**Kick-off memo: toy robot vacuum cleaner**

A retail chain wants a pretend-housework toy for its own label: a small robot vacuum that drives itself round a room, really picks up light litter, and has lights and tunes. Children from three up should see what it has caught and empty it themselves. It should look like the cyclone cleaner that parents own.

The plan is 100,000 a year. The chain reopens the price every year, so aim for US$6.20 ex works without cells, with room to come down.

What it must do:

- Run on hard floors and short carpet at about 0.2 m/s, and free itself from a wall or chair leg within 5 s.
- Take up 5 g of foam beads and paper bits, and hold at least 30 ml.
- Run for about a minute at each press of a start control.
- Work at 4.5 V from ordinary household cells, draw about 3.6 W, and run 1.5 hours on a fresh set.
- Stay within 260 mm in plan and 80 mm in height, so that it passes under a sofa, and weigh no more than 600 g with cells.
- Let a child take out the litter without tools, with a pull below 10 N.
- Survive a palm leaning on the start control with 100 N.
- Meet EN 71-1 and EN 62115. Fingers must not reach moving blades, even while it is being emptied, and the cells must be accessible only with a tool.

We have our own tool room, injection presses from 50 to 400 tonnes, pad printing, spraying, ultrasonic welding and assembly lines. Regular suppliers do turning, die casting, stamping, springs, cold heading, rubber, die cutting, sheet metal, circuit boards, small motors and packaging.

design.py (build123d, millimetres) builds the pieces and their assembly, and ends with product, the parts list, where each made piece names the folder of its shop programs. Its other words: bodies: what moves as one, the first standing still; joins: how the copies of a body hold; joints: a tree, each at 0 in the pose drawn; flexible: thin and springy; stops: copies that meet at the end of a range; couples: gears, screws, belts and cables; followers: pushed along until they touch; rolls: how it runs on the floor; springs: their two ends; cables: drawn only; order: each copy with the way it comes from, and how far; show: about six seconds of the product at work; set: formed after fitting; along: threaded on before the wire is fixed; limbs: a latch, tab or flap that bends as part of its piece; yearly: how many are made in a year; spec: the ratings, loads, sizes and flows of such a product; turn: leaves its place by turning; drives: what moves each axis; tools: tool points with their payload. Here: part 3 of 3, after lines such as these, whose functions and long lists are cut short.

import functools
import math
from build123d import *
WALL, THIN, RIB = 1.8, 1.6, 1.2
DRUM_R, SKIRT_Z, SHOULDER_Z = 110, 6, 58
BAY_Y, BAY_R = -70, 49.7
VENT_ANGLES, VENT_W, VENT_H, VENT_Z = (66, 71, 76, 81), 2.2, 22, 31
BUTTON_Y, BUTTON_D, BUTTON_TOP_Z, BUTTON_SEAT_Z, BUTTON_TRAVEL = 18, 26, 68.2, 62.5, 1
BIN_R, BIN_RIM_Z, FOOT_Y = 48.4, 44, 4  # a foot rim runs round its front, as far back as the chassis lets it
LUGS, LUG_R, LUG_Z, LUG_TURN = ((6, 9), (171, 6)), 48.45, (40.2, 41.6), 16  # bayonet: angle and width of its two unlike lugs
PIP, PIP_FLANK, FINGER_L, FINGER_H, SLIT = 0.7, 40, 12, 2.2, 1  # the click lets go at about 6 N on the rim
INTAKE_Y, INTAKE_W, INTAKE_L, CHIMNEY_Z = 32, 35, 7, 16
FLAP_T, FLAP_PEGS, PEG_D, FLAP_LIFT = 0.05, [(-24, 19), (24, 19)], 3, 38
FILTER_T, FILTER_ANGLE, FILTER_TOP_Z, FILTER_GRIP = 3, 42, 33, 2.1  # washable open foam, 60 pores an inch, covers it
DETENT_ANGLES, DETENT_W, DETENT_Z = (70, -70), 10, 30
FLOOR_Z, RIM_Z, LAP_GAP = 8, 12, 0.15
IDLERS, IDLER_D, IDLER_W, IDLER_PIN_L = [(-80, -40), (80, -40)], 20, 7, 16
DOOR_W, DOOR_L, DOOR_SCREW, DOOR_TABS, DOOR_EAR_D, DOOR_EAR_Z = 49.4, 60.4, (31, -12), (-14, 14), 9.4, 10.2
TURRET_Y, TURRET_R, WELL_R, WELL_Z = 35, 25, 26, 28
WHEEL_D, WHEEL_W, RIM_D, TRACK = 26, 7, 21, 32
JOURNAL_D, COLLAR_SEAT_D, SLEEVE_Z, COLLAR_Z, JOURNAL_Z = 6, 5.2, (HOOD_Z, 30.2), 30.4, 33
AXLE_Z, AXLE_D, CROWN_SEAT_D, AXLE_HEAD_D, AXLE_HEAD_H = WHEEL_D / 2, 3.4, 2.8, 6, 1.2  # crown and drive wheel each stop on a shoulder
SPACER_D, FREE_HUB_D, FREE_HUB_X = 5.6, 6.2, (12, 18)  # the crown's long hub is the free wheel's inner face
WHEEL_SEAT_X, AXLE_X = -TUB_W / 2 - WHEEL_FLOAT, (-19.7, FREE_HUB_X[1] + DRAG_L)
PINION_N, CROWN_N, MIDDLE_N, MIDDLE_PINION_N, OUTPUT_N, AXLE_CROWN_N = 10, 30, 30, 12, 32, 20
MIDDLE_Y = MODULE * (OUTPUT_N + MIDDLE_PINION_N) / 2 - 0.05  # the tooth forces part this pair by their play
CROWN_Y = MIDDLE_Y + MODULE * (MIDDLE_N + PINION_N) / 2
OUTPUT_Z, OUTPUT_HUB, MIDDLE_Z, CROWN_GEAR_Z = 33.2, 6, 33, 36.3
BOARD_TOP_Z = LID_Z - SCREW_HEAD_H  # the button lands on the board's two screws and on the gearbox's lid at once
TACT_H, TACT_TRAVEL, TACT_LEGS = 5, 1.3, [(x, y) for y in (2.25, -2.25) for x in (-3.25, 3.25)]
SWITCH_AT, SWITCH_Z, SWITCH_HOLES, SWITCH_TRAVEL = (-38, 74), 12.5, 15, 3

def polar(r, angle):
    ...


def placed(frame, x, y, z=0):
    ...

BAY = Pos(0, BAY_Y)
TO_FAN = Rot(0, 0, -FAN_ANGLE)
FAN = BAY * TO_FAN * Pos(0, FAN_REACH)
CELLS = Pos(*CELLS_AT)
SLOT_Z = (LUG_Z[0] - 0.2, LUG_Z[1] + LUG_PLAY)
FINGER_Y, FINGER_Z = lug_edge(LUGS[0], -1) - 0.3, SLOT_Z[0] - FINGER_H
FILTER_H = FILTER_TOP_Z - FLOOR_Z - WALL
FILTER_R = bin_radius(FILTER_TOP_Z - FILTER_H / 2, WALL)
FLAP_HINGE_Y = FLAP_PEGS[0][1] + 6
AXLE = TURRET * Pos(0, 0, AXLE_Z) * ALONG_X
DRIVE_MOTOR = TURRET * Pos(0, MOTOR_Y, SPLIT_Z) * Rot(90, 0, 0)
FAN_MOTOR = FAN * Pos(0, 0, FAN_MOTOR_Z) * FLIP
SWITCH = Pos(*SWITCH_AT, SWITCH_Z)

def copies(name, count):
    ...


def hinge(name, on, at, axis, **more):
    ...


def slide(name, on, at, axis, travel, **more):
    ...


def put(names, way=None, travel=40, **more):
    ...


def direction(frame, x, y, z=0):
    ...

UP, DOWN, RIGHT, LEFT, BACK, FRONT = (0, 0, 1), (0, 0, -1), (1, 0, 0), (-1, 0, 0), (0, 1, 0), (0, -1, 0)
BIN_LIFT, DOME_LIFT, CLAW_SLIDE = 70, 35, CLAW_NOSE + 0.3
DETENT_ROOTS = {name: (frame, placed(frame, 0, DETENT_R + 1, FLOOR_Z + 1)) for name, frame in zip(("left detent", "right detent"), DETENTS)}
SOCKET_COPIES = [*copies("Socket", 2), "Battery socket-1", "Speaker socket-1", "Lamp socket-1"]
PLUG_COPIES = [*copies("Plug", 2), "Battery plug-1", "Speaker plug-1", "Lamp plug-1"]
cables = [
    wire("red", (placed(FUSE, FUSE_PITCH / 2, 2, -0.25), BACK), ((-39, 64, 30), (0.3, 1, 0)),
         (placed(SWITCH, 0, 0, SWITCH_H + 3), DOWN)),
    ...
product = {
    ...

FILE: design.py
    "joints": [
        # The drive is a differential: the turret's angle counts from the upright shaft, and the axle turns by half of it.
        # The turret in fact runs in the gearbox's sleeve, and the drag of the free wheel decides which of the two gives way
        hinge("upright shaft", "frame", (0, TURRET_Y, OUTPUT_Z), UP),
        hinge("turret", "upright shaft", (0, TURRET_Y, COLLAR_Z), UP),
        hinge("axle", "turret", (0, TURRET_Y, AXLE_Z), RIGHT),
        hinge("free wheel", "axle", (TRACK / 2, TURRET_Y, AXLE_Z), RIGHT),
        hinge("middle gear", "frame", (0, TURRET_Y + MIDDLE_Y, MIDDLE_Z + 3), UP),
        hinge("crown gear", "frame", (0, TURRET_Y + CROWN_Y, CROWN_GEAR_Z + 3), UP),
        hinge("drive rotor", "frame", placed(DRIVE_MOTOR, 0, 0), BACK),
        hinge("fan", "frame", placed(FAN_MOTOR, 0, 0), UP),
        hinge("left idler", "frame", (*IDLERS[0], IDLER_D / 2), RIGHT),
        hinge("right idler", "frame", (*IDLERS[1], IDLER_D / 2), RIGHT),
        slide("button", "frame", (0, BUTTON_Y, BUTTON_SEAT_Z), DOWN, [0, BUTTON_TRAVEL], holds_by=["Button-1", "Tact plunger-1"]),
        slide("plunger", "frame", (0, BUTTON_Y, BOARD_TOP_Z), DOWN, [0, TACT_TRAVEL], holds_by=["Tact switch-1", "Tact plunger-1"]),
        slide("switch", "frame", placed(SWITCH, 0, 0), LEFT, [0, SWITCH_TRAVEL], holds_by=["Main switch-1", "Switch slider-1"]),
        slide("bin", "frame", (0, BAY_Y, FLOOR_Z), UP, [0, BIN_LIFT], comes_out=True, holds_by=["Chassis-1", "Bin-1"]),
        # The hand holds only the lift; the turn is held by the pip on the bin's finger
        slide("dome", "bin", (0, BAY_Y, BIN_RIM_Z), UP, {"turn": [0, LUG_TURN], "slide": [0, DOME_LIFT]}, type="turn-slide",
              after={"dome.turn": LUG_TURN}, comes_out=True, holds_by="hand"),
        slide("filter", "bin", placed(BAY * TO_FAN, 0, FILTER_R, FILTER_TOP_Z), UP, [0, FILTER_H],
              after={"dome.turn": LUG_TURN, "dome.slide": DOME_LIFT}, comes_out=True, holds_by=["Bin-1", "Filter-1"]),
    ],
    "stops": [{"joint": "button", "at": BUTTON_TRAVEL, "between": ["Button-1", "Gearbox lid-1"]}],
    "springs": [{"copy": "Drag spring-1", "from": ["free wheel", placed(AXLE, 0, 0, FREE_HUB_X[1])], "to": ["axle", placed(AXLE, 0, 0, AXLE_X[1])]}],
    "limbs": [
        {"name": "flap", "of": "Flap-1", "box": [[-30, FLAP_HINGE_Y, -1], [30, 40, 1]], "at": placed(BAY, 0, FLAP_HINGE_Y, CHIMNEY_Z + FLAP_T),
         "axis": RIGHT, "range": [0, FLAP_LIFT]},
        *[{"name": name, "of": "Chassis-1", "box": [[x - 6, y - 6, z], [x + 6, y + 6, DETENT_Z + 5]], "at": (x, y, z),
           "axis": direction(frame, -1, 0), "range": [0, 3.5]} for name, (frame, (x, y, z)) in DETENT_ROOTS.items()],
        {"name": "finger", "of": "Bin-1",
         "box": [[BIN_R - 10, FINGER_Y, FINGER_Z - SLIT / 2], [BIN_R + 3, FINGER_Y + FINGER_L + SLIT / 2, SLOT_Z[0] + PIP + 0.2]],
         "at": placed(BAY, BIN_R, FINGER_Y, FINGER_Z + FINGER_H / 2), "axis": LEFT, "range": [0, 3.3]},
    ],
    "followers": [*[{"joint": name, "between": [name, "Bin-1"], "toward": -1} for name in DETENT_ROOTS],
                  {"joint": "finger", "between": ["finger", "Bowl-1"], "toward": -1},
                  {"joint": "plunger", "between": ["Tact plunger-1", "Button-1"], "toward": -1}],
    "couples": [
        {"follows": "axle", "drive": "turret", "ratio": -PINION_N / AXLE_CROWN_N, "between": ["Axle crown-1", "Turret pinion-1"]},
        {"follows": "middle gear", "drive": "upright shaft", "ratio": -OUTPUT_N / MIDDLE_PINION_N, "between": ["Middle gear-1", "Output gear-1"]},
        {"follows": "crown gear", "drive": "middle gear", "ratio": -MIDDLE_N / PINION_N, "between": ["Crown gear-1", "Middle gear-1"]},
        {"follows": "drive rotor", "drive": "crown gear", "ratio": CROWN_N / PINION_N, "between": ["Pinion-1", "Crown gear-1"]},
    ],
    "drives": [
        {"joint": "upright shaft", "by": ["Drive motor-1", "Drive rotor-1"], "rated": 0.017, "peak": 0.05, "speed": 1740},
        {"joint": "fan", "by": ["Fan motor-1", "Fan rotor-1"], "rated": 0.001, "peak": 0.004, "speed": 66000},
    ],
    "tools": [{"on": "Bin-1", "at": [0, BAY_Y + INTAKE_Y, FLOOR_Z], "payload_kg": 0.005}],
    # It runs with the turret leading
    "rolls": {"along": BACK, "driven_by": "axle",
              "wheels": [["axle", "Tyre-1"], ["free wheel", "Tyre-2"], ["left idler", "Idler-1"], ["right idler", "Idler-2"]]},
    "cables": cables,
    "order": [
        put("Chassis-1"),
        *[step for plate, springs in (("Terminal-2", "Cell spring-1"), ("Bridge-1", "Cell spring-2"), ("Bridge-2", "Cell spring-3"))
          for step in ({"group": plate, "steps": [put(plate), put(springs, FRONT if plate == "Bridge-1" else BACK, 10)]},
                       put("@" + plate, DOWN))],
        put("Terminal-1", DOWN), put("Insert-1", DOWN), put("Fuse-1", BACK, 10),
        *[step for k in (1, 2) for step in ({"group": f"idler {k}", "steps": [put(f"Idler-{k}"), put(f"Idler pin-{k}", RIGHT, 20)]},
                                               put(f"@idler {k}", DOWN))],
        put(copies("Idler screw", 4), DOWN),
        put(["Main switch-1", "Switch slider-1"], UP), put(copies("Switch screw", 2), UP),

        {"group": "lamps", "steps": [put("Lamp board-1"), put(copies("Lamp", 3), FRONT, 10)]}, put("@lamps", UP),
        {"group": "drive", "steps": [
            put("Gearbox base-1"),
            {"group": "turret", "steps": [
                put("Turret cover-1"),
                {"group": "upright", "steps": [put("Upright shaft-1"), put("Turret pinion-1", DOWN, 10)]}, put("@upright", DOWN)]},
            # The turret is still open below: a nest bears the cover, and an anvil the shaft's foot, for these two presses
            put("@turret", DOWN), put("Collar-1", UP), put("Output gear-1", UP),
            {"group": "wheels", "steps": [
                put("Axle-1"), put("Drag spring-1", LEFT, 45),
                {"group": "free wheel", "steps": [put("Free wheel-1"), put("Tyre-2", RIGHT, 10)]}, put("@free wheel", LEFT, 45),
                put("Axle crown-1", LEFT, 35),
                {"group": "drive wheel", "steps": [put("Drive wheel-1"), put("Tyre-1", LEFT, 10)]}, put("@drive wheel", LEFT, 15)]},
            put("@wheels", DOWN), put("Turret disc-1", DOWN), put(copies("Turret screw", 2), DOWN),
            put(copies("Gear pin", 2), UP), put("Middle gear-1", UP), put("Crown gear-1", UP),
            {"group": "drive motor", "steps": [put(["Drive motor-1", "Drive rotor-1"]), put("Pinion-1", FRONT, 10)]}, put("@drive motor", UP),
            {"group": "lid", "steps": [put("Gearbox lid-1"), put("Speaker-1", UP, 10)]},
            put("@lid", UP), put(copies("Lid screw", 2), UP), put("Capacitor-1", UP)]},
        put("@drive", UP, 60), put(copies("Gearbox screw", 3), UP),
        put("Fan base-1", UP),
        {"group": "fan", "steps": [put("Fan scroll-1"), put(["Fan motor-1", "Fan rotor-1"], UP), put("Impeller-1", DOWN),
                                   put("Capacitor-2", direction(FAN, 0, -1), 10)]},
        put("@fan", UP), put(copies("Fan screw", 3), UP),
        {"group": "board", "steps": [put("Main board-1"), put(["Tact switch-1", "Tact plunger-1"], UP, 10), put(SOCKET_COPIES, UP, 10)]},
        put("@board", UP), put(copies("Board screw", 2), UP), put(PLUG_COPIES, UP),
        # The shell lies on its crown, so blocks and button stay in it, and the wired chassis is turned over onto it
        {"group": "top", "steps": [
            put("Top shell-1"), put(["Left block-1", "Right block-1"], path=[[0, 0, -CLAW_SLIDE], [0, -20, 0]]), put("Button-1", DOWN, 70)]},
        put("@top", UP, 70), put(copies("Case screw", 6), DOWN, 60),
        put(copies("Cell", 3), DOWN),
        # The screw is put through the door and its retainer first, and swings in with them
        {"group": "door", "steps": [put("Battery door-1"), put("Retainer-1", UP, 10)]},
        put("@door", (1, 0, -0.27), 20, turn={"at": placed(CELLS, -DOOR_W / 2, 0, SKIRT_Z), "axis": BACK, "angle": 15}),
        put("Door screw-1", DOWN, 12),
        {"group": "bin", "steps": [put("Bin-1"), put("Flap-1", UP), put("Filter-1", UP)]},
        put("@bin", UP, BIN_LIFT),
        {"group": "dome", "steps": [put("Dome cap-1"), put("Bowl-1", DOWN), put(copies("Dome screw", 3), DOWN, 60)]},
        put("@dome", UP, 60, turn={"at": (0, BAY_Y, BIN_RIM_Z), "axis": UP, "angle": LUG_TURN}),
    ],
    "show": [
        {"move": {"button": BUTTON_TRAVEL}, "seconds": 0.25},
        {"move": {"button": 0}, "light": True, "seconds": 0.25},
        {"move": {"upright shaft": -1800, "turret": 1800, "fan": 5400, "flap": 30}, "seconds": 1.5, "steady": True},
        {"move": {"upright shaft": -2160, "fan": 8640}, "seconds": 0.9, "steady": True},
        {"move": {"upright shaft": -2880, "turret": 2520, "fan": 10800, "flap": 0}, "seconds": 0.7, "steady": True},
        {"move": {"bin": BIN_LIFT}, "seconds": 0.9},
        {"move": {"dome.turn": LUG_TURN}, "seconds": 0.5},
        {"move": {"dome.slide": DOME_LIFT}, "seconds": 1},
    ],
    "spec": {"grams": 490, "size": [230, 220, 70], "volts": 4.5, "watts": 3.6, "run_hours": 1.5,
             "flows": [{"of": "air", "in": [0, BAY_Y + INTAKE_Y, FLOOR_Z], "open": {"flap": FLAP_LIFT}, "bore": 1,
                        "out": [*polar(DRUM_R - WALL, VENT_ANGLES[1] - 90), VENT_Z]}]},
}
